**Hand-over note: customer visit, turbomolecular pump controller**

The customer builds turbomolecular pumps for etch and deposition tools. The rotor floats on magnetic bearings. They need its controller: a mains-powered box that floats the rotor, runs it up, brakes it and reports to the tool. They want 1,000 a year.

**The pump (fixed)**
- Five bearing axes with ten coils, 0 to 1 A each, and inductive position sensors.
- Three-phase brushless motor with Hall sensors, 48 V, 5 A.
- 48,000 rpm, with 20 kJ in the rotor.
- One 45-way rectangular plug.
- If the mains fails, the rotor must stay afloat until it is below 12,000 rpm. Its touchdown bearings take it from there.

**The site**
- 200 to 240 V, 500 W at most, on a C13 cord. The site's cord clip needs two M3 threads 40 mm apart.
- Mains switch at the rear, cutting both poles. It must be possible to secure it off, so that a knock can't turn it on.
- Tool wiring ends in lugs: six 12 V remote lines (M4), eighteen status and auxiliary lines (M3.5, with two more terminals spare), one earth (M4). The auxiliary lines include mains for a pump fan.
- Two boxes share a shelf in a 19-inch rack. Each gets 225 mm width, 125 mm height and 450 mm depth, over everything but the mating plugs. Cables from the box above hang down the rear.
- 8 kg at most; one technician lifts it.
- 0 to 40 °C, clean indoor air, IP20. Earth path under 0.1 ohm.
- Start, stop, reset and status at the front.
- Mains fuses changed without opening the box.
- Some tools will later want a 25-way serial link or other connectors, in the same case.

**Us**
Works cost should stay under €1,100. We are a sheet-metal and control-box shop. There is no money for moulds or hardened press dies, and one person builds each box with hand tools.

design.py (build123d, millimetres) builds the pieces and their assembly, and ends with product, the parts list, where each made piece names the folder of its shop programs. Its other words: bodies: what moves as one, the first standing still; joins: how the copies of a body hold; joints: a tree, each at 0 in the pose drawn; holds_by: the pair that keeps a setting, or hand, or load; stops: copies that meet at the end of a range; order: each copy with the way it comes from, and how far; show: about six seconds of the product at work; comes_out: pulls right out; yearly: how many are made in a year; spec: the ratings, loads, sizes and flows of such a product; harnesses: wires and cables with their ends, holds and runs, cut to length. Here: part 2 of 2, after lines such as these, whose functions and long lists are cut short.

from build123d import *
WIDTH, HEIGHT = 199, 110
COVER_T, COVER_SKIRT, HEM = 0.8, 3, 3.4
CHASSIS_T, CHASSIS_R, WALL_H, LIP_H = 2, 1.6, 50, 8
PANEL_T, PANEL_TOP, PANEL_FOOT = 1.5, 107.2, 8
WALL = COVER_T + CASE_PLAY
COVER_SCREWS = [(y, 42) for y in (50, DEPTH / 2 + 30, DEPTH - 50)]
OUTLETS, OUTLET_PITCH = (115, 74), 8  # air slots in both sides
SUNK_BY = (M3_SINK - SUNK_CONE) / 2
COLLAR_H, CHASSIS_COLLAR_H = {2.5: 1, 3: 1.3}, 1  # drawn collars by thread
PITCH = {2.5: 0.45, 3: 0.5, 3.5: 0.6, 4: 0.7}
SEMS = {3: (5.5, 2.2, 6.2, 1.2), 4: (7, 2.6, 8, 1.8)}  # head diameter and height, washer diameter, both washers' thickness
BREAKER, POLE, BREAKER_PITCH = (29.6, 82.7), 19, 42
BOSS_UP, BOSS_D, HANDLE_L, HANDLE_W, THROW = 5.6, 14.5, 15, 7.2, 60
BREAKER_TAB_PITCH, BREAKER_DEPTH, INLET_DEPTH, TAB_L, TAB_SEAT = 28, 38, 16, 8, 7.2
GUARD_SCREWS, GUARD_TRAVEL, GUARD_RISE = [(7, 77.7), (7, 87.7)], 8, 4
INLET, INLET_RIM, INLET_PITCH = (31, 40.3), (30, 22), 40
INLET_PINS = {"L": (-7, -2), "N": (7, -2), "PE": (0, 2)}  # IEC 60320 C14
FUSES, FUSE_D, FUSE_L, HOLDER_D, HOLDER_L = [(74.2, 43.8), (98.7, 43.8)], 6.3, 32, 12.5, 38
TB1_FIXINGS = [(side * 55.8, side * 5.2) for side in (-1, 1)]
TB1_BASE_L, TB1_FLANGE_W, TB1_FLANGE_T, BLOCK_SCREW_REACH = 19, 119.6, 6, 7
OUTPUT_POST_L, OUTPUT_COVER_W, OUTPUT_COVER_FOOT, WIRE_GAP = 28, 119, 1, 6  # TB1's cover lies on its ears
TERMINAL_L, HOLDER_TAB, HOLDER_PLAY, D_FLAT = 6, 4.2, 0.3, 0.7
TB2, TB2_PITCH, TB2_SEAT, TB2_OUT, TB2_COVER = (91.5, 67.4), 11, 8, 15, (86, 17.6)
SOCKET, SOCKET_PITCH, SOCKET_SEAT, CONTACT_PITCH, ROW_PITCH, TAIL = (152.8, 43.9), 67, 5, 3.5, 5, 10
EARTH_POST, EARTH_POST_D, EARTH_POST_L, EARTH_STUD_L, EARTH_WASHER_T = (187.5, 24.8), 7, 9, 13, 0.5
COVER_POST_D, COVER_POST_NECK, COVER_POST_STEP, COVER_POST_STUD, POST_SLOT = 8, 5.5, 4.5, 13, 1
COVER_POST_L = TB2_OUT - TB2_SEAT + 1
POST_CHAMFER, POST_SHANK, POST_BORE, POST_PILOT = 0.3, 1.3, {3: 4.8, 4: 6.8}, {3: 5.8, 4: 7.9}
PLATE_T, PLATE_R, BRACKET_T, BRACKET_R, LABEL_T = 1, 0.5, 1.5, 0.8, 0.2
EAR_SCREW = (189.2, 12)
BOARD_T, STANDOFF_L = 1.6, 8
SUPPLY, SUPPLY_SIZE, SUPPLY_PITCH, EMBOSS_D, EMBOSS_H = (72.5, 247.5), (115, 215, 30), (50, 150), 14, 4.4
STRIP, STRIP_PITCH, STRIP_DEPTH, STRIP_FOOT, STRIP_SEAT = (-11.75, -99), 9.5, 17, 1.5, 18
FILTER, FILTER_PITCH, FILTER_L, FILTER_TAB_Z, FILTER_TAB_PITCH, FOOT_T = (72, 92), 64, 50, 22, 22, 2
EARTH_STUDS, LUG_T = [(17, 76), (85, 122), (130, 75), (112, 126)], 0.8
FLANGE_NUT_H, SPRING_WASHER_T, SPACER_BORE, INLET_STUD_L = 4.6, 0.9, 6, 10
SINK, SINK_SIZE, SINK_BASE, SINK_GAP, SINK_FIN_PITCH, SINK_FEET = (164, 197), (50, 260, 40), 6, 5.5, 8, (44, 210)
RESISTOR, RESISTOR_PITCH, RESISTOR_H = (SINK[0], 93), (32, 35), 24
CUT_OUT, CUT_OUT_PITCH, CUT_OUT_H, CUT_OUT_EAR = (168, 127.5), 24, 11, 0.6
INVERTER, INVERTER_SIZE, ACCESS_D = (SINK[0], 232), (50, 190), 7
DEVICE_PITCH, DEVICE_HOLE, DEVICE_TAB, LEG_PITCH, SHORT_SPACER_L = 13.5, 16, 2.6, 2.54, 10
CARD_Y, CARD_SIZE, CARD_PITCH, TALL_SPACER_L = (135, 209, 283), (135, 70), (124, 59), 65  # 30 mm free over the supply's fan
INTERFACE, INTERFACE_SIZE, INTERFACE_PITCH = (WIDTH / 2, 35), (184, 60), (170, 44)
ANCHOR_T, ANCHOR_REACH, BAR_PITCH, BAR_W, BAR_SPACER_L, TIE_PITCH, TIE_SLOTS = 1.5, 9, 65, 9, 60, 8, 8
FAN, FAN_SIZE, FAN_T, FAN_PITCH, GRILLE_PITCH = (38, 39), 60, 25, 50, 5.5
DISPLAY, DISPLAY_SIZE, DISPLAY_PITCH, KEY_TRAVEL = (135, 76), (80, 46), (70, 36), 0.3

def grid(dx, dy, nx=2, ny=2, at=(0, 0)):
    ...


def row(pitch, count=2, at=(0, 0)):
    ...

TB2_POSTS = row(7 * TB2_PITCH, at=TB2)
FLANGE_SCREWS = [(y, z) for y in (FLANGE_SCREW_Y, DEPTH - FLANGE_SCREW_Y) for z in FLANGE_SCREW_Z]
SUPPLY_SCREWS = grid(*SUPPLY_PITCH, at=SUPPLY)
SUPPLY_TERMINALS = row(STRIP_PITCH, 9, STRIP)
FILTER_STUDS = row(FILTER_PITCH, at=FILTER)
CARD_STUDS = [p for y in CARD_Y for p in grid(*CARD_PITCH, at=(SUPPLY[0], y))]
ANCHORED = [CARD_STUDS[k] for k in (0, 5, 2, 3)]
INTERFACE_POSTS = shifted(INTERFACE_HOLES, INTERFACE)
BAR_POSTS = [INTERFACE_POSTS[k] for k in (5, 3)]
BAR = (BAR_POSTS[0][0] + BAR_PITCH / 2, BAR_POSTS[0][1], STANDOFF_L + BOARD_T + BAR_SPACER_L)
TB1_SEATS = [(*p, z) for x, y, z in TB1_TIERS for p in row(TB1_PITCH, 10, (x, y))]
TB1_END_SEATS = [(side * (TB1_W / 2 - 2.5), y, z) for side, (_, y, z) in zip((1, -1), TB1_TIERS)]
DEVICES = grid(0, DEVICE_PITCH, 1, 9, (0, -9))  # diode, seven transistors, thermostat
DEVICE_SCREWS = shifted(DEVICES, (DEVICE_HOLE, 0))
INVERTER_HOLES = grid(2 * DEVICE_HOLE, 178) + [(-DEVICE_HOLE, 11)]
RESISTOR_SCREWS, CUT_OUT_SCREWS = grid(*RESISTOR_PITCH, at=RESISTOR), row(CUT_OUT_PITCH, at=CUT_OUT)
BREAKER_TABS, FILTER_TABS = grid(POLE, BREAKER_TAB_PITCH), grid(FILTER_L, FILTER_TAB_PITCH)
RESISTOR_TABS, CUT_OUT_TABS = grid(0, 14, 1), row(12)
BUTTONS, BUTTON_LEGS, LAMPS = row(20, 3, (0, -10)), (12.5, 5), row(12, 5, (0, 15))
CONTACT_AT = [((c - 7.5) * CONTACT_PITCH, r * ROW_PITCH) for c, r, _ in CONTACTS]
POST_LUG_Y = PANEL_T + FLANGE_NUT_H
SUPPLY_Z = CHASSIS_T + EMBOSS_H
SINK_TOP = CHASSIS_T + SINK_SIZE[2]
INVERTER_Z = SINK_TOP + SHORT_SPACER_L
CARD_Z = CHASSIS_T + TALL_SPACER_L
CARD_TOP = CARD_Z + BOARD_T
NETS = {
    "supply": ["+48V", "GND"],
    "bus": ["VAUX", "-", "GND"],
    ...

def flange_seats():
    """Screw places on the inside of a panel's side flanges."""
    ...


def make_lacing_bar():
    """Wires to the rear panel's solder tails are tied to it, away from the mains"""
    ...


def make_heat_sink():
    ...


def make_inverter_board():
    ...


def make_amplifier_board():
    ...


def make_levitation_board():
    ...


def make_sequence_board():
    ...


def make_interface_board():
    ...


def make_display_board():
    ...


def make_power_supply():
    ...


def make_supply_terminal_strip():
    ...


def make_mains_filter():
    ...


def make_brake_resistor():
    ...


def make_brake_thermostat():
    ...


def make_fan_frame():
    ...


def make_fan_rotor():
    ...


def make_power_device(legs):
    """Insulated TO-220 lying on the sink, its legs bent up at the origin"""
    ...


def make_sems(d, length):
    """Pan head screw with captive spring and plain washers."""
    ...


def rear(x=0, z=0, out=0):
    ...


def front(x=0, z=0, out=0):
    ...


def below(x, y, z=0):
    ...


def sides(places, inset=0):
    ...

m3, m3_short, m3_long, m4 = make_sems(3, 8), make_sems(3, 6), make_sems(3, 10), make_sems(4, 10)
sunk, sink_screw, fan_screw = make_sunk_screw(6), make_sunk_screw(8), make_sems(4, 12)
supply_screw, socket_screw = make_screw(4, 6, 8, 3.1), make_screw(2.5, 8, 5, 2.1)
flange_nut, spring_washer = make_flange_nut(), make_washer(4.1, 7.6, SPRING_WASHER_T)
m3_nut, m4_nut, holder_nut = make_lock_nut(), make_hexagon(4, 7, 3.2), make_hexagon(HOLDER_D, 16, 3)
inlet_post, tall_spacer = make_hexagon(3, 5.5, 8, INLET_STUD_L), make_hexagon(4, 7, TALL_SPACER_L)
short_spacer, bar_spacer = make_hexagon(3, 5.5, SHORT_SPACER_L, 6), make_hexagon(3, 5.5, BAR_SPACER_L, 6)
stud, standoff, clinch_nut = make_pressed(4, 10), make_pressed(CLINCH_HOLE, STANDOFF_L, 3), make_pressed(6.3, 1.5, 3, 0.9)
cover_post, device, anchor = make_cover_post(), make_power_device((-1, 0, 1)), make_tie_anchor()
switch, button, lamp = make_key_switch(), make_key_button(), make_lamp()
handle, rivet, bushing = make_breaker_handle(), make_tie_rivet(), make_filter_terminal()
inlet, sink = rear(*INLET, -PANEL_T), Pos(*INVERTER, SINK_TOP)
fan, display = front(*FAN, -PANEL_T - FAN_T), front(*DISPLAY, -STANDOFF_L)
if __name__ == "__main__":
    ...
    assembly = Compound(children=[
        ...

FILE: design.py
        rear(*EARTH_POST, EARTH_POST_L + EARTH_WASHER_T) * make_sems(4, 8),  # Earth screw-1
        rear() * below(*EARTH_POST, -PANEL_T) * flange_nut,  # Post nut-1
        rear() * below(*EARTH_POST, -POST_LUG_Y - 2 * LUG_T) * spring_washer,  # Lug washer-1
        rear() * below(*EARTH_POST, -POST_LUG_Y - 2 * LUG_T - SPRING_WASHER_T) * m4_nut,  # Lug nut-1
        rear(*EAR_SCREW) * m3,  # Panel screw-1
        *[at * sunk for at in sides(FLANGE_SCREWS[:2], WALL + SUNK_BY) + sides(FLANGE_SCREWS[2:], WALL + SUNK_BY)],  # Flange screw
        *[at * m3_short for at in sides(COVER_SCREWS)],  # Cover screw
        *[Pos(*p) * stud for p in CARD_STUDS + FILTER_STUDS],  # Stud
        *[Pos(*p) * stud for p in EARTH_STUDS],  # Earth stud
        *[Pos(*p, CHASSIS_T + LUG_T) * flange_nut for p in EARTH_STUDS],  # Earth nut
        Pos(*SUPPLY, SUPPLY_Z) * make_power_supply(),  # Power supply-1
        Pos(*SUPPLY, SUPPLY_Z) * Pos(*STRIP, STRIP_FOOT) * make_supply_terminal_strip(),  # Supply terminal strip-1
        *[below(*p, EMBOSS_H) * spring_washer for p in SUPPLY_SCREWS],  # Supply washer
        *[below(*p, EMBOSS_H - SPRING_WASHER_T) * supply_screw for p in SUPPLY_SCREWS],  # Supply screw
        Pos(*FILTER, CHASSIS_T) * make_mains_filter(),  # Mains filter-1
        *[Pos(*FILTER, CHASSIS_T) * Location((x, y, FILTER_TAB_Z), (0, 0, 180 * (x < 0))) * bushing for x, y in FILTER_TABS],  # Filter terminal
        *[Pos(*p, CHASSIS_T + FOOT_T) * flange_nut for p in FILTER_STUDS],  # Nut
        Pos(*SINK, CHASSIS_T) * make_heat_sink(),  # Heat sink-1
        *[below(*p, SUNK_BY) * sink_screw for p in grid(*SINK_FEET, at=SINK)],  # Sink screw
        sink * Pos(*DEVICES[0]) * make_power_device((-1, 1)),  # Blocking diode-1
        *[sink * Pos(*p) * device for p in DEVICES[1:-1]],  # Transistor
        sink * Pos(*DEVICES[-1]) * make_power_device((-1, 1)),  # Sink thermostat-1
        Pos(*RESISTOR, SINK_TOP) * make_brake_resistor(),  # Brake resistor-1
        Pos(*CUT_OUT, SINK_TOP) * make_brake_thermostat(),  # Brake thermostat-1
        *[sink * Pos(*p, DEVICE_TAB) * m3_long for p in DEVICE_SCREWS],  # Device screw
        *[Pos(*p, SINK_TOP + FOOT_T) * m3_long for p in RESISTOR_SCREWS],  # Device screw
        *[Pos(*p, SINK_TOP + CUT_OUT_EAR) * m3 for p in CUT_OUT_SCREWS],  # Thermostat screw
        *[sink * Pos(*p) * short_spacer for p in INVERTER_HOLES],  # Short spacer
        Pos(*INVERTER, INVERTER_Z) * make_inverter_board(),  # Inverter board-1
        *[Pos(*INVERTER, INVERTER_Z) * Pos(*p, BOARD_T) * m3 for p in INVERTER_HOLES],  # Inverter screw
        *[Pos(*p) * standoff for p in INTERFACE_POSTS],  # Floor standoff
        Pos(*INTERFACE, STANDOFF_L) * make_interface_board(),  # Interface board-1
        *[Pos(*p, STANDOFF_L + BOARD_T) * m3 for p in INTERFACE_POSTS if p not in BAR_POSTS],  # Interface screw
        *[Pos(*p, STANDOFF_L + BOARD_T) * bar_spacer for p in BAR_POSTS],  # Bar spacer
        Pos(*BAR) * make_lacing_bar(),  # Lacing bar-1
        *[Pos(*p, BAR[2] + BRACKET_T) * m3 for p in BAR_POSTS],  # Bar screw
        *[Pos(*p, CHASSIS_T) * tall_spacer for p in CARD_STUDS],  # Tall spacer
        Pos(SUPPLY[0], CARD_Y[0], CARD_Z) * make_amplifier_board(),  # Amplifier board-1
        Pos(SUPPLY[0], CARD_Y[1], CARD_Z) * make_levitation_board(),  # Levitation board-1
        Pos(SUPPLY[0], CARD_Y[2], CARD_Z) * make_sequence_board(),  # Sequence board-1
        *[Location((x, y, CARD_TOP), (0, 0, 180 * (x > SUPPLY[0]))) * anchor for x, y in ANCHORED],  # Tie anchor
        *[Pos(*p, CARD_TOP + ANCHOR_T * (p in ANCHORED)) * m4 for p in CARD_STUDS],  # Board screw
        *[front() * at * clinch_nut for at in flange_seats()],  # Clinch nut
        fan * make_fan_frame(),  # Fan frame-1
        fan * make_fan_rotor(),  # Fan rotor-1
        *[front(*p) * fan_screw for p in grid(FAN_PITCH, FAN_PITCH, at=FAN)],  # Fan screw
        *[fan * below(*p, FAN_T - 4) * m4_nut for p in grid(FAN_PITCH, FAN_PITCH)],  # Fan nut
        *[front() * below(*p) * standoff for p in grid(*DISPLAY_PITCH, at=DISPLAY)],  # Panel standoff
        display * Pos(0, 0, -BOARD_T) * make_display_board(),  # Display board-1
        *[display * Pos(*p) * switch for p in BUTTONS],  # Key switch
        *[display * Pos(*p) * button for p in BUTTONS],  # Key button
        *[display * Pos(*p) * lamp for p in LAMPS],  # Lamp
        *[display * below(*p, -BOARD_T) * m3 for p in grid(*DISPLAY_PITCH)],  # Display screw
    ])


def copies(name, last, first=1):
    return [f"{name}-{k}" for k in range(first, last + 1)]


def thread(male, d, start, end, at=(0, 0)):
    return {"male": male, "d": d, "pitch": PITCH.get(d, 1), "from": [*at, start], "to": [*at, end]}


def made(name, material, finish, *threads):
    return {"folder": name.lower().replace(" ", "_"), "material": material, "finish": finish, **({"threads": threads} if threads else {})}


def unit(name, material, finish, grams, *threads):
    return {"bought": name, "material": material, "finish": finish, "grams": grams, "threads": list(threads)}


def sems(d, length, washer="plain"):
    return unit(f"SEMS pan head screw M{d}x{length}, cross recess, with spring and {washer} washer", "steel", "nickel", d - 2.2,
                thread(True, d, 0, SEMS[d][3] - length))


def countersunk(length):
    return unit(f"countersunk screw M3x{length}, cross recess, ISO 7046", "steel", "nickel", 0.5, thread(True, 3, -1.7, -length))


def spacer(length, stud):
    return unit(f"male-female hexagon standoff M3 x {length} + {stud}, 5.5 across flats, brass", "brass", "nickel", length / 5,
                thread(True, 3, 0, -stud), thread(False, 3, length, length - SPACER_BORE))


def put(names, way, travel=30):
    return {"put": [names] if isinstance(names, str) else names, "from": way, "travel": travel}


ABOVE, BENEATH, BEHIND, AHEAD, LEFT, RIGHT = [0, 0, 1], [0, 0, -1], [0, -1, 0], [0, 1, 0], [-1, 0, 0], [1, 0, 0]
BLACK, YELLOW_ZINC = "#2b2a2c paint", "brass"
MADE = {
    "Chassis": ("galvanised steel DX51D", "zinc steel"),
    "Front panel": ("aluminium 5052-H32", BLACK),
    **dict.fromkeys(["Cover", "Breaker guard", "Blanking plate", "Port cover", "Switch cover"], ("steel DC01", BLACK)),
    **dict.fromkeys(["Top bracket", "Side bracket"], ("steel DC01", YELLOW_ZINC)),
    "Lacing bar": ("steel DC01", "zinc steel"),
    **dict.fromkeys(["Terminal cover", "Output cover"], ("PC", "clear")),
    "Voltage label": ("PET", "#f0484e plastic"),
    **dict.fromkeys(["Input label", "Output label"], ("PET", "white plastic")),
    "Heat sink": ("aluminium 6063-T6", "aluminium"),
    **{f"{name} board": ("FR4", "green plastic") for name in ("Inverter", "Amplifier", "Levitation", "Sequence", "Interface", "Display")},
}
BREAKER_UNIT = "magnetic circuit breaker switch, 2-pole, 250 V 10 A, tied handles"
INLET_UNIT = "IEC appliance inlet C14, 10 A, flange behind the panel, 6.3 mm tabs"
HOLDER_UNIT = "panel fuse holder 6.3 x 32, 250 V 16 A, slotted bayonet cap"
TB1_UNIT = "two-tier barrier terminal block on a flanged base, 20 ways M3.5, 9.5 pitch, 250 V 10 A"
TB2_UNIT = "feed-through barrier terminal block, 6 ways M4, 11 pitch, 250 V 15 A"
SOCKET_UNIT = "rectangular panel socket, 45 solder contacts, 5 A, keyed guide plates"
SUPPLY_UNIT = "fan-cooled switching power supply 230 V to 48 V 350 W"
FILTER_UNIT = "mains EMI filter 250 V 10 A, earthed can, 6.3 mm tabs in insulating bushes"
FAN_UNIT = "axial fan 60 x 60 x 25, 12 V, 38 m3/h"
KEY_UNIT = "tactile switch 12 x 12 x 8, through-hole, 2.6 N"
KEYS = ["start", "stop", "reset"]


# Wiring

def plug(board_name, ref):
    return {"board": f"{board_name} board-1", "ref": ref}


def tags(on, by, out, place, points):
    """Single wire ends at these points of a unit, numbered from 1."""
    spots = [(place * Pos(*p)).position for p in points]
    return {"on": on, "by": by, "out": out, "at": list(sum(spots, Vector()) / len(spots)), "pins": {str(k): list(p) for k, p in enumerate(spots, 1)}}


def inlet_tabs(*names):
    return tags("Mains inlet-1", "spade 6.3", AHEAD, rear(*INLET, -PANEL_T - INLET_DEPTH - TAB_SEAT), [INLET_PINS[name] for name in names])


def breaker_tabs(points):
    return tags("Breaker-1", "spade 6.3", AHEAD, rear(*BREAKER, -PANEL_T - BREAKER_DEPTH - TAB_SEAT), points)


def fuse_tab(k, y):
    return tags(f"Fuse holder-{k + 1}", "spade 4.8", AHEAD, rear(*FUSES[k], -HOLDER_L - TAB_SEAT), [(0, y)])


def filter_tab(k):
    out = LEFT if FILTER_TABS[k][0] < 0 else RIGHT
    return tags(f"Filter terminal-{k + 1}", "spade 6.3", out, Pos(*FILTER, CHASSIS_T + FILTER_TAB_Z) * Pos(TAB_SEAT * out[0]), [FILTER_TABS[k]])


def supply_screws(*numbers):
    return tags("Supply terminal strip-1", "fork", BEHIND, Pos(*SUPPLY, SUPPLY_Z + STRIP_FOOT + STRIP_SEAT), [SUPPLY_TERMINALS[k] for k in numbers]) | {"row": ABOVE}


def socket_tails(first, count):
    # The tails are soldered and sleeved before the panel goes on, not at their harness's step
    return tags("Pump socket-1", "solder", AHEAD, rear(*SOCKET, -TAIL), CONTACT_AT[first:first + count])


def resistor_tab(k):
    return tags("Brake resistor-1", "spade 6.3", ABOVE, Pos(*RESISTOR, SINK_TOP + RESISTOR_H + TAB_SEAT), [RESISTOR_TABS[k]])


def cut_out_tab(k):
    return tags("Brake thermostat-1", "spade 6.3", ABOVE, Pos(*CUT_OUT, SINK_TOP + CUT_OUT_H + TAB_SEAT), [CUT_OUT_TABS[k]])


def earth_lug(k, out):
    return {"on": f"Earth stud-{k + 1}", "by": "ring M4", "at": [*EARTH_STUDS[k], CHASSIS_T], "out": out, "row": ABOVE}


def wires(nets, size, colours, amps):
    colours = colours.split()
    return [[net, f"a.{k + 1}", f"b.{k + 1}", f"{size} {colours[k % len(colours)]}", amps] for k, net in enumerate(nets) if net != "-"]


def screened(nets, a, b):
    """Seven cores; the screen's drain wire takes the last pin at both ends."""
    colours = "white brown green yellow grey pink blue screen".split()
    return {"kind": "7x0.08 screened cable", "from": a, "to": b,
            "cores": [[net, str(k), str(k), colour, 0.03] for k, (net, colour) in enumerate(zip(nets, colours), 1)]}


def harness(name, after, a, b, way, conductors, cover=None, **more):
    """A cover is the second insulation of low-voltage wires that pass the mains, or says that the wires are twisted."""
    run = {"via": ["a", *way, "b"], **({"cover": cover} if cover else {})}
    return {"name": name, "after": after, "ends": {"a": a, "b": b}, "runs": [run], "wires": conductors, **more}


def ribbon(name, a, b, out, *way):
    return harness(f"{name.title()} ribbon", LATE, a | {"exit": out}, b | {"exit": [-v for v in out]}, way, [],
                   cables=[{"kind": f"ribbon {len(NETS[name])}-way", "from": "a", "to": "b", "amps": 0.3}])


def tie(k):
    x, y = ANCHORED[k - 1]
    return {"tie": f"Tie anchor-{k}", "at": [x + (ANCHOR_REACH if x < SUPPLY[0] else -ANCHOR_REACH), y, CARD_TOP + 7.2], "along": BEHIND}


def laced(bridge, above):
    return {"tie": "Lacing bar-1", "at": [*row(TIE_PITCH, TIE_SLOTS - 1, BAR)[bridge], BAR[2] + above], "along": BEHIND}


def post_lug(k, out):
    return {"on": "Earth post-1", "by": "ring M4", "at": list(rear(*EARTH_POST, -POST_LUG_Y - k * LUG_T).position), "out": out, "row": AHEAD}


def mains(name, a, b, length, nets):
    colours = " ".join({"L": "brown", "N": "blue", "P": "green-yellow"}[net[0]] for net in nets)
    return harness(name, EARLY, a, b, [length], wires(nets, "AWG16", colours, 3.4))


BENCH, EARLY, LATE = "Socket screw-2", "Flange screw-4", "Flange screw-8"  # on the loose rear panel, once it is on, and once the front panel is
HARNESSES = [
    mains("Mains in", inlet_tabs("L", "N"), breaker_tabs(BREAKER_TABS[::2]), 60, ["L", "N"]),
    mains("Live to fuse", breaker_tabs(BREAKER_TABS[1:2]), fuse_tab(0, HOLDER_TAB), 95, ["L1"]),
    mains("Neutral to fuse", breaker_tabs(BREAKER_TABS[3:]), fuse_tab(1, HOLDER_TAB), 100, ["N1"]),
    mains("Live to filter", fuse_tab(0, -HOLDER_TAB), filter_tab(3), 90, ["L2"]),
    mains("Neutral to filter", fuse_tab(1, -HOLDER_TAB), filter_tab(2), 55, ["N2"]),
    mains("Live to supply", filter_tab(0), supply_screws(0), 70, ["L3"]),
    mains("Neutral to supply", filter_tab(1), supply_screws(1), 50, ["N3"]),
    mains("Inlet earth", inlet_tabs("PE"), earth_lug(0, RIGHT), 75, ["PE"]),
    mains("Supply earth", supply_screws(2), earth_lug(1, LEFT), 50, ["PE"]),
    harness("Circuit earth", EARLY, supply_screws(4), earth_lug(3, LEFT), [56], wires(["GND>PE"], "AWG16", "green-yellow", 3.4)),
    harness("Panel earth", BENCH, post_lug(0, [-0.8, 0, 0.6]), earth_lug(2, LEFT) | {"after": EARLY}, [135], wires(["PE"], "AWG16", "green-yellow", 3.4)),
    harness("Pump earth", BENCH, post_lug(1, ABOVE), socket_tails(44, 1), [60, [190, 14, 62], [188, 28, 54]], wires(["PE"], "AWG18", "green-yellow", 2)),
    harness("Supply out", EARLY, supply_screws(6, 5), plug("Inverter", "J1"), [130, [118, 124, 42], [148, 128, 66]],
            wires(NETS["supply"], "AWG16", "red black", 7.3)),
    {"name": "Brake", "after": EARLY, "ends": {"a": plug("Inverter", "J3"), "b": cut_out_tab(1), "c": resistor_tab(0)},
     "runs": [["a", 45, "b"], ["a", 100, [176, 115, 98], "c"]],
     "wires": [["VBUS", "a.1", "b.1", "AWG20 silicone red", 1.6], ["DUMP", "a.4", "c.1", "AWG20 silicone white", 1.6]]},
    harness("Brake link", EARLY, cut_out_tab(0), resistor_tab(1), [50], wires(["LINK"], "AWG20 silicone", "red", 1.6)),
    # Shrink sleeves hold the wires on TB2's tails besides the solder; not drawn
    harness("Remote inputs", EARLY, plug("Interface", "J2"), tags("Input block-1", "solder", AHEAD, rear(*TB2, -TAIL), row(TB2_PITCH, 6)),
            [60, "t1", 65], wires(NETS["remote"], "AWG26", "red black white yellow orange violet", 0.1), "grey sleeve", holds={"t1": laced(0, -2.2)}),
    harness("Motor", LATE, plug("Inverter", "J2"), socket_tails(38, 6), [136, [165, 148, 97], [185, 125, 90], [185, 85, 80], "t1", 60],
            wires(NETS["motor"], "AWG20", "red white black", 2.5), "twisted", holds={"t1": laced(6, 4.5)}),
    harness("Bearing bus", LATE, plug("Inverter", "J4"), plug("Amplifier", "J1"), [50], wires(NETS["bus"], "AWG22", "red red black", 0.5)),
    harness("Magnet coils", LATE, plug("Amplifier", "J2"), socket_tails(0, 20), [80, "t1", 60], wires(NETS["coils"], "AWG26", "orange grey", 0.6),
            "grey sleeve", holds={"t1": laced(1, 4.7)}),
    {"name": "Pump signals", "after": LATE,
     "ends": {"a": plug("Sequence", "J3"), "b": socket_tails(29, 8), "c": plug("Levitation", "J3"), "d": socket_tails(21, 8)},
     "holds": {"t1": tie(4), "t2": tie(3), "t3": laced(2, 5.5) | {"along": [0.3, -1, 0]}},
     "runs": [["a", 122, [116, 225, 101], "t1", 60, "t2", 53, "t3", 65, "b"], ["c", 102, [114, 155, 101], "t2"], ["t3", 62, "d"]],
     "cables": [screened(NETS["feedback"], "a", "b"), screened(NETS["sensors"], "c", "d")]},
    harness("Serial bus", LATE, plug("Sequence", "J4"), plug("Interface", "J1"), [50, "t1", 136, "t2", 85, [10, 72, 42]],
            wires(NETS["serial"], "AWG24", "red black yellow white", 0.3), "grey sleeve", holds={"t1": tie(2), "t2": tie(1)}),
    harness("Display", LATE, plug("Sequence", "J5"), plug("Display", "J1"), [55], wires(NETS["display"], "AWG26", "red black yellow white", 0.05)),
    harness("Fan", LATE, tags("Fan frame-1", "lead", ABOVE, front(*FAN, -FAN_T), row(1.5, at=(0, FAN_SIZE / 2))), plug("Inverter", "J5"),
            [45], wires(NETS["fan"], "AWG26", "red black", 0.15)),
    ribbon("drive", plug("Inverter", "J6"), plug("Sequence", "J1"), LEFT, 62),
    ribbon("positions", plug("Levitation", "J1"), plug("Sequence", "J2"), AHEAD, 40, [57.5, 246, 96]),
    ribbon("demands", plug("Amplifier", "J3"), plug("Levitation", "J2"), AHEAD, 40, [57.5, 170.5, 96]),
]

product = {
    "name": "Turbomolecular pump controller",
    "yearly": 1000,
    "pieces": {
        **{name: made(name, *kind) for name, kind in MADE.items()},
        "Earth post": made("Earth post", "brass C360", "nickel", thread(True, 4, -POST_SHANK, -EARTH_STUD_L),
                           thread(False, 4, EARTH_POST_L, EARTH_POST_L - POST_BORE[4])),
        "Cover post": made("Cover post", "brass C360", "nickel", thread(True, 3, -POST_SHANK, -COVER_POST_STUD),
                           thread(False, 3, COVER_POST_L, COVER_POST_L - POST_BORE[3])),
        "Rear panel": made("Rear panel", "steel DC01", BLACK, *[thread(False, 3, 0, -PANEL_T - COLLAR_H[3], p) for p in TB2_POSTS]),
        "Breaker": unit(BREAKER_UNIT, "bakelite", "black plastic", 130, *[thread(False, 3, 0, -7, p) for p in grid(POLE, BREAKER_PITCH)]),
        "Breaker handle": unit(BREAKER_UNIT, "pa6", "black plastic", 1.1),
        "Tie bar": unit(BREAKER_UNIT, "pa6", "black plastic", 0.3),
        "Tie rivet": unit(BREAKER_UNIT, "steel", "nickel", 0.4),
        "Mains inlet": unit(INLET_UNIT, "pa6", "black plastic", 9),
        **dict.fromkeys(["Inlet pin", "Inlet earth pin"], unit(INLET_UNIT, "brass", "nickel", 1.4)),
        "Fuse holder": unit(HOLDER_UNIT, "bakelite", "black plastic", 8, thread(True, HOLDER_D, 0, -10)),
        "Fuse cap": unit(HOLDER_UNIT, "pa6", "#9a9c98 plastic", 2),
        "Holder nut": unit("panel nut M12.5 x 1", "pa6", "black plastic", 0.4, thread(False, HOLDER_D, 0, 3)),
        "Fuse": unit("cartridge fuse 6.3 x 32, 10 A 250 V, time-lag", "ceramic", "white plastic", 2),
        "Block base": unit(TB1_UNIT, "pbt", "black plastic", 48, *[thread(False, 3, -PANEL_T, -PANEL_T - TB1_FLANGE_T, p) for p in TB1_FIXINGS],
                           *[thread(False, 3, -PANEL_T, -BLOCK_SCREW_REACH - 1, p[:2]) for p in TB1_END_SEATS]),
        "Output block": unit(TB1_UNIT, "pbt", "black plastic", 42, *[thread(False, 3.5, z, z - TERMINAL_L - 1, (x, y)) for x, y, z in TB1_SEATS]),
        "Output screw": unit("terminal screw M3.5x7 with square washer", "steel", "nickel", 1.3, thread(True, 3.5, 0, -TERMINAL_L)),
        **{f"{tier} block screw": unit(f"small pan head screw M3x{z + BLOCK_SCREW_REACH}, yellow zinc", "steel", YELLOW_ZINC, 1.3,
                                       thread(True, 3, 0, -z - BLOCK_SCREW_REACH)) for tier, (_, _, z) in zip(("Upper", "Lower"), TB1_END_SEATS)},
        "Input block": unit(TB2_UNIT, "bakelite", "black plastic", 22,
                            *[thread(False, 4, TB2_SEAT, TB2_SEAT - TERMINAL_L - 1, p) for p in row(TB2_PITCH, 6)]),
        "Input screw": unit("terminal screw M4x7 with washer", "steel", "nickel", 1.6, thread(True, 4, 0, -TERMINAL_L)),
        "Pump socket": unit(SOCKET_UNIT, "pbt", "#62633a plastic", 36),
        "Socket guide": unit(SOCKET_UNIT, "steel", "nickel", 22),
        "Power supply": unit(SUPPLY_UNIT, "aluminium", "aluminium", 730, *[thread(False, 4, 0, 4, p) for p in grid(*SUPPLY_PITCH)]),
        "Supply terminal strip": unit(SUPPLY_UNIT, "pbt", "black plastic", 35),
        "Mains filter": unit(FILTER_UNIT, "steel", "nickel", 120),
        "Filter terminal": unit(FILTER_UNIT, "pbt", "black plastic", 0.3),
        "Brake resistor": unit("aluminium-housed braking resistor 33 ohm 100 W, short duty, 6.3 mm tabs", "aluminium", "aluminium", 90),
        "Brake thermostat": unit("bimetal disc thermostat, 70 C, opens when hot, 60 V DC 3 A, 6.3 mm tabs", "phenolic", "black plastic", 6),
        "Sink thermostat": unit("bimetal thermostat, 60 C, opens when hot, TO-220", "pps", "black plastic", 2),
        "Blocking diode": unit("rectifier diode STTH1502FP, 200 V 15 A, TO-220F", "epoxy", "black plastic", 2),
        "Transistor": unit("MOSFET IRFI540N, 100 V 20 A, TO-220F", "epoxy", "black plastic", 2),
        "Fan frame": unit(FAN_UNIT, "pbt", "black plastic", 38),
        "Fan rotor": unit(FAN_UNIT, "pbt", "dark grey plastic", 26),
        "Key switch": unit(KEY_UNIT, "pa6", "black plastic", 0.9),
        "Key button": unit(KEY_UNIT, "pom", "grey plastic", 0.4),
        "Lamp": {"bought": "LED 5"},
        "Tie anchor": unit("screw-down cable tie mount M4", "pa6", "white plastic", 0.4),
        "Inlet post": spacer(8, INLET_STUD_L),
        "Output post": spacer(OUTPUT_POST_L, 6),
        "Short spacer": spacer(SHORT_SPACER_L, 6),
        "Bar spacer": spacer(BAR_SPACER_L, 6),
        "Tall spacer": unit(f"hexagon standoff M4 x {TALL_SPACER_L}, female-female, 7 across flats, brass", "brass", "brass", 20,
                            thread(False, 4, 0, 12), thread(False, 4, TALL_SPACER_L, TALL_SPACER_L - 12)),
        **{f"{name} screw": sems(3, 8) for name in ("Plate", "Breaker", "Panel", "Inverter", "Interface", "Display", "Bar", "Thermostat")},
        "Post screw": sems(3, 6),
        "Cover screw": sems(3, 6, "toothed"),  # the teeth cut through the powder coat and earth the cover; drawn plain
        **{f"{name} screw": countersunk(6) for name in ("Bracket", "Flange")},
        "Sink screw": countersunk(8),
        "Device screw": sems(3, 10),
        "Earth screw": sems(4, 8),
        "Earth washer": unit("small washer M4, ISO 7092, 4.3 x 8 x 0.5", "steel", "nickel", 0.15),
        "Board screw": sems(4, 10),
        "Fan screw": sems(4, 12),
        "Supply screw": {"bought": "ISO7045 M4x6"},
        "Socket screw": {"bought": "ISO7045 M2.5x8", "finish": "nickel"},
        "Inlet nut": {"bought": "ISO10511 M3"},
        **dict.fromkeys(["Lug nut", "Fan nut"], {"bought": "ISO4032 M4"}),
        **dict.fromkeys(["Nut", "Earth nut", "Post nut"],
                        unit("serrated flange nut M4, class 8, zinc plated", "steel, class 8", "zinc steel", 1.5, thread(False, 4, 0, FLANGE_NUT_H))),
        **dict.fromkeys(["Lug washer", "Supply washer"], unit("spring lock washer M4, DIN 127 B, 4.1 x 7.6 x 0.9", "zinc steel", "zinc steel", 0.2)),
        **dict.fromkeys(["Stud", "Earth stud"], {"bought": "STUD M4x10"}),
        **dict.fromkeys(["Floor standoff", "Panel standoff"], {"bought": "STANDOFF M3x8"}),
        "Clinch nut": {"bought": "CLINCH M3"},
    },
    "bodies": {
        "case": ["Chassis-1"], "handle": copies("Breaker handle", 2) + copies("Tie rivet", 2) + ["Tie bar-1"],
        "guard": ["Breaker guard-1"], "rotor": ["Fan rotor-1"],
        **{f"fuse {k}": [f"Fuse cap-{k}", f"Fuse-{k}"] for k in (1, 2)},
        **{key: [button] for key, button in zip(KEYS, copies("Key button", 3))},
    },
    "joins": [
        *[[c, "Chassis-1", "press"] for c in copies("Stud", 14) + copies("Earth stud", 4) + copies("Floor standoff", 6)],  # self-clinching
        *[[c, "Front panel-1", "press"] for c in copies("Clinch nut", 4) + copies("Panel standoff", 4)],  # self-clinching
        *[[c, "Inverter board-1", "solder"] for c in ["Blocking diode-1", "Sink thermostat-1"] + copies("Transistor", 7)],
        *[[c, "Display board-1", "solder"] for c in copies("Key switch", 3) + copies("Lamp", 5)],
        *[[f"Fuse-{k}", f"Fuse cap-{k}", "press"] for k in (1, 2)],  # a spring clip in the cap grips the fuse
        *[[c, "Mains inlet-1", "press"] for c in copies("Inlet pin", 2) + ["Inlet earth pin-1"]],  # fixed in the inlet as sold
        *[[f"Tie rivet-{k}", c, "press"] for k in (1, 2) for c in ("Tie bar-1", f"Breaker handle-{k}")],  # the breaker's own drive rivets
        ["Block base-1", "Interface board-1", "solder"],
        ["Voltage label-1", "Switch cover-1", "glue"],
        ["Input label-1", "Terminal cover-1", "glue"],
        ["Output label-1", "Output block-1", "glue"],
    ],
    "joints": [
        {"name": "breaker", "type": "hinge", "on": "case", "moves": "handle", "at": [BREAKER[0], PANEL_T, BREAKER[1] + BOSS_UP],
         "axis": LEFT, "range": [0, THROW], "holds_by": ["Breaker-1", "Breaker handle-1"]},
        # Both screws in the guard's slot clamp it, and are slackened to move it; slid down, it locks the breaker off
        {"name": "guard", "type": "slide", "on": "case", "moves": "guard", "at": list(rear(*GUARD_SCREWS[0]).position),
         "axis": BENEATH, "range": [0, GUARD_TRAVEL], "holds_by": ["Plate screw-2", "Breaker guard-1"]},
        {"name": "fan", "type": "hinge", "on": "case", "moves": "rotor", "at": list(front(*FAN, -FAN_T).position), "axis": AHEAD},
        # A cap takes a short turn out of its bayonet before it slides
        *[{"name": f"fuse {k}", "type": "slide", "on": "case", "moves": f"fuse {k}", "at": list(rear(*p).position), "axis": BEHIND,
           "range": [0, HOLDER_L], "comes_out": True, "holds_by": [f"Fuse holder-{k}", f"Fuse cap-{k}"]} for k, p in enumerate(FUSES, 1)],
        *[{"name": key, "type": "slide", "on": "case", "moves": key, "at": list((front(*DISPLAY) * Pos(*p)).position),
           "axis": BEHIND, "range": [0, KEY_TRAVEL]} for key, p in zip(KEYS, BUTTONS)],
    ],
    "stops": [{"joint": "guard", "at": 0, "between": ["Breaker guard-1", "Plate screw-1"]},
              {"joint": "guard", "at": GUARD_TRAVEL, "between": ["Breaker guard-1", "Plate screw-2"]}],
    "harnesses": HARNESSES,
    "order": [
        {"put": ["Chassis-1"]},
        put(copies("Stud", 14) + copies("Earth stud", 4) + copies("Floor standoff", 6), BENEATH),
        put(["Power supply-1", "Supply terminal strip-1", "Mains filter-1"] + copies("Filter terminal", 4), ABOVE, 60),
        put(copies("Supply washer", 4), BENEATH),
        put(copies("Supply screw", 4), BENEATH),
        put(copies("Nut", 2), ABOVE, 60),
        {"group": "inverter", "steps": [
            {"put": ["Heat sink-1"]},
            put(copies("Short spacer", 5), ABOVE),
            put(["Blocking diode-1", "Sink thermostat-1", "Brake resistor-1", "Brake thermostat-1"] + copies("Transistor", 7), ABOVE),  # on thermal paste
            put(copies("Device screw", 13) + copies("Thermostat screw", 2), ABOVE),
            put("Inverter board-1", ABOVE),  # the screws under it are tightened through its holes, before the legs are soldered
            put(copies("Inverter screw", 5), ABOVE, 50)]},
        put("@inverter", ABOVE, 60),
        put(copies("Sink screw", 4), BENEATH),
        {"group": "interface", "steps": [
            {"put": ["Interface board-1"]},
            put(["Block base-1", "Output block-1"], ABOVE),
            put(copies("Output screw", 20) + ["Upper block screw-1", "Lower block screw-1"], BEHIND),
            put("Output label-1", ABOVE)]},
        put("@interface", ABOVE, 60),  # TB1's flange is set flush with the chassis' lip
        put(copies("Interface screw", 4), ABOVE, 60),
        put(copies("Tall spacer", 12) + copies("Bar spacer", 2), ABOVE, 90),
        put("Lacing bar-1", ABOVE),
        put(copies("Bar screw", 2), ABOVE),
        {"group": "rear", "steps": [
            {"put": ["Rear panel-1"]},
            {"put": ["Breaker-1"] + copies("Breaker handle", 2), "path": [[0, 6, 0], [0, 3, 5], [0, 50, 0]]},
            put("Tie bar-1", BEHIND),
            put("Tie rivet-1", LEFT),
            put("Tie rivet-2", RIGHT),
            put(["Mains inlet-1", "Inlet earth pin-1"] + copies("Inlet pin", 2), AHEAD),
            put(copies("Breaker screw", 4) + copies("Inlet post", 2) + ["Earth post-1"], BEHIND),
            put(copies("Fuse holder", 2), BEHIND, 70),
            put(copies("Inlet nut", 2) + copies("Holder nut", 2) + ["Post nut-1"], AHEAD, 60),
            put("Breaker guard-1", LEFT, 40),
            put(["Input block-1", "Socket guide-1", "Blanking plate-1", "Port cover-1", "Switch cover-1", "Earth washer-1"], BEHIND),
            put(["Pump socket-1"] + copies("Input screw", 6) + copies("Plate screw", 6), BEHIND),
            put(["Top bracket-1", "Side bracket-1", "Voltage label-1"] + copies("Cover post", 2) + copies("Socket screw", 2), BEHIND),
            put("Lug washer-1", AHEAD),
            put("Lug nut-1", AHEAD),
            put(copies("Plate screw", 8, 7) + copies("Bracket screw", 2) + ["Terminal cover-1", "Earth screw-1"], BEHIND),
            put(copies("Post screw", 2) + ["Input label-1"], BEHIND)]},
        put("@rear", BEHIND, 90),
        put(["Panel screw-1"] + copies("Output post", 2), BEHIND, 40),
        put(copies("Flange screw", 2), LEFT),
        put(copies("Flange screw", 4, 3), RIGHT),
        put(copies("Earth nut", 4), ABOVE, 15),
        put(["Amplifier board-1", "Levitation board-1", "Sequence board-1"], ABOVE, 60),
        put(copies("Tie anchor", 4), ABOVE, 60),
        put(copies("Board screw", 12), ABOVE, 60),
        {"group": "display", "steps": [
            {"put": ["Display board-1"]},
            put(copies("Key switch", 3) + copies("Key button", 3) + copies("Lamp", 5), AHEAD)]},
        {"group": "front", "steps": [
            {"put": ["Front panel-1"]},
            put(copies("Clinch nut", 2), LEFT),
            put(copies("Clinch nut", 4, 3), RIGHT),
            put(copies("Panel standoff", 4), AHEAD),
            put(["Fan frame-1", "Fan rotor-1"], BEHIND),
            put(copies("Fan nut", 4)[::2], BENEATH),
            put(copies("Fan nut", 4)[1::2], ABOVE),
            put(copies("Fan screw", 4), AHEAD),
            put("@display", BEHIND),
            put(copies("Display screw", 4), BEHIND)]},
        put("@front", AHEAD, 50),
        put(copies("Flange screw", 6, 5), LEFT),
        put(copies("Flange screw", 8, 7), RIGHT),
        put("Cover-1", ABOVE, 120),
        put(copies("Cover screw", 3), LEFT),
        put(copies("Cover screw", 6, 4), RIGHT),
        put("Output cover-1", BEHIND, 40),
        put(copies("Post screw", 4, 3), BEHIND),
        *[{"group": f"cap {k}", "steps": [{"put": [f"Fuse cap-{k}"]}, put(f"Fuse-{k}", AHEAD)]} for k in (1, 2)],
        *[put(f"@cap {k}", BEHIND, 70) for k in (1, 2)],
    ],

    "show": [
        {"move": {"guard": GUARD_TRAVEL}, "seconds": 0.6},
        {"move": {"guard": 0}, "seconds": 0.6},
        {"move": {"breaker": THROW}, "seconds": 1},
        {"light": True, "seconds": 0.2},
        {"move": {"fan": 720}, "seconds": 1, "steady": True},
        {"move": {"start": KEY_TRAVEL, "fan": 900}, "seconds": 0.25, "steady": True},
        {"move": {"start": 0, "fan": 1080}, "seconds": 0.25, "steady": True},
        {"move": {"fan": 2520}, "seconds": 2, "steady": True},
    ],
    # TB1 carries the pump fan's mains, and its cover keeps fingers off the screws
    "spec": {"volts": 230, "watts": 400, "ip": 20, "range_c": [0, 40], "size": [None, None, HEIGHT],
             "flows": [{"of": "air", "in": list(front(FAN[0] + GRILLE_PITCH / 2, FAN[1] + 22, -PANEL_T / 2).position),
                        "out": [WIDTH - COVER_T, OUTLETS[0] + OUTLET_PITCH / 2, OUTLETS[1]]}],
             "mates": [["Mains inlet-1", "IEC 60320 C14"], ["Earth post-1", "M4"], ["Inlet post-1", "M3"], ["Inlet post-2", "M3"],
                       ["Pump socket-1", "45-way rectangular pump plug"], ["Chassis-1", "M4"]]},
}
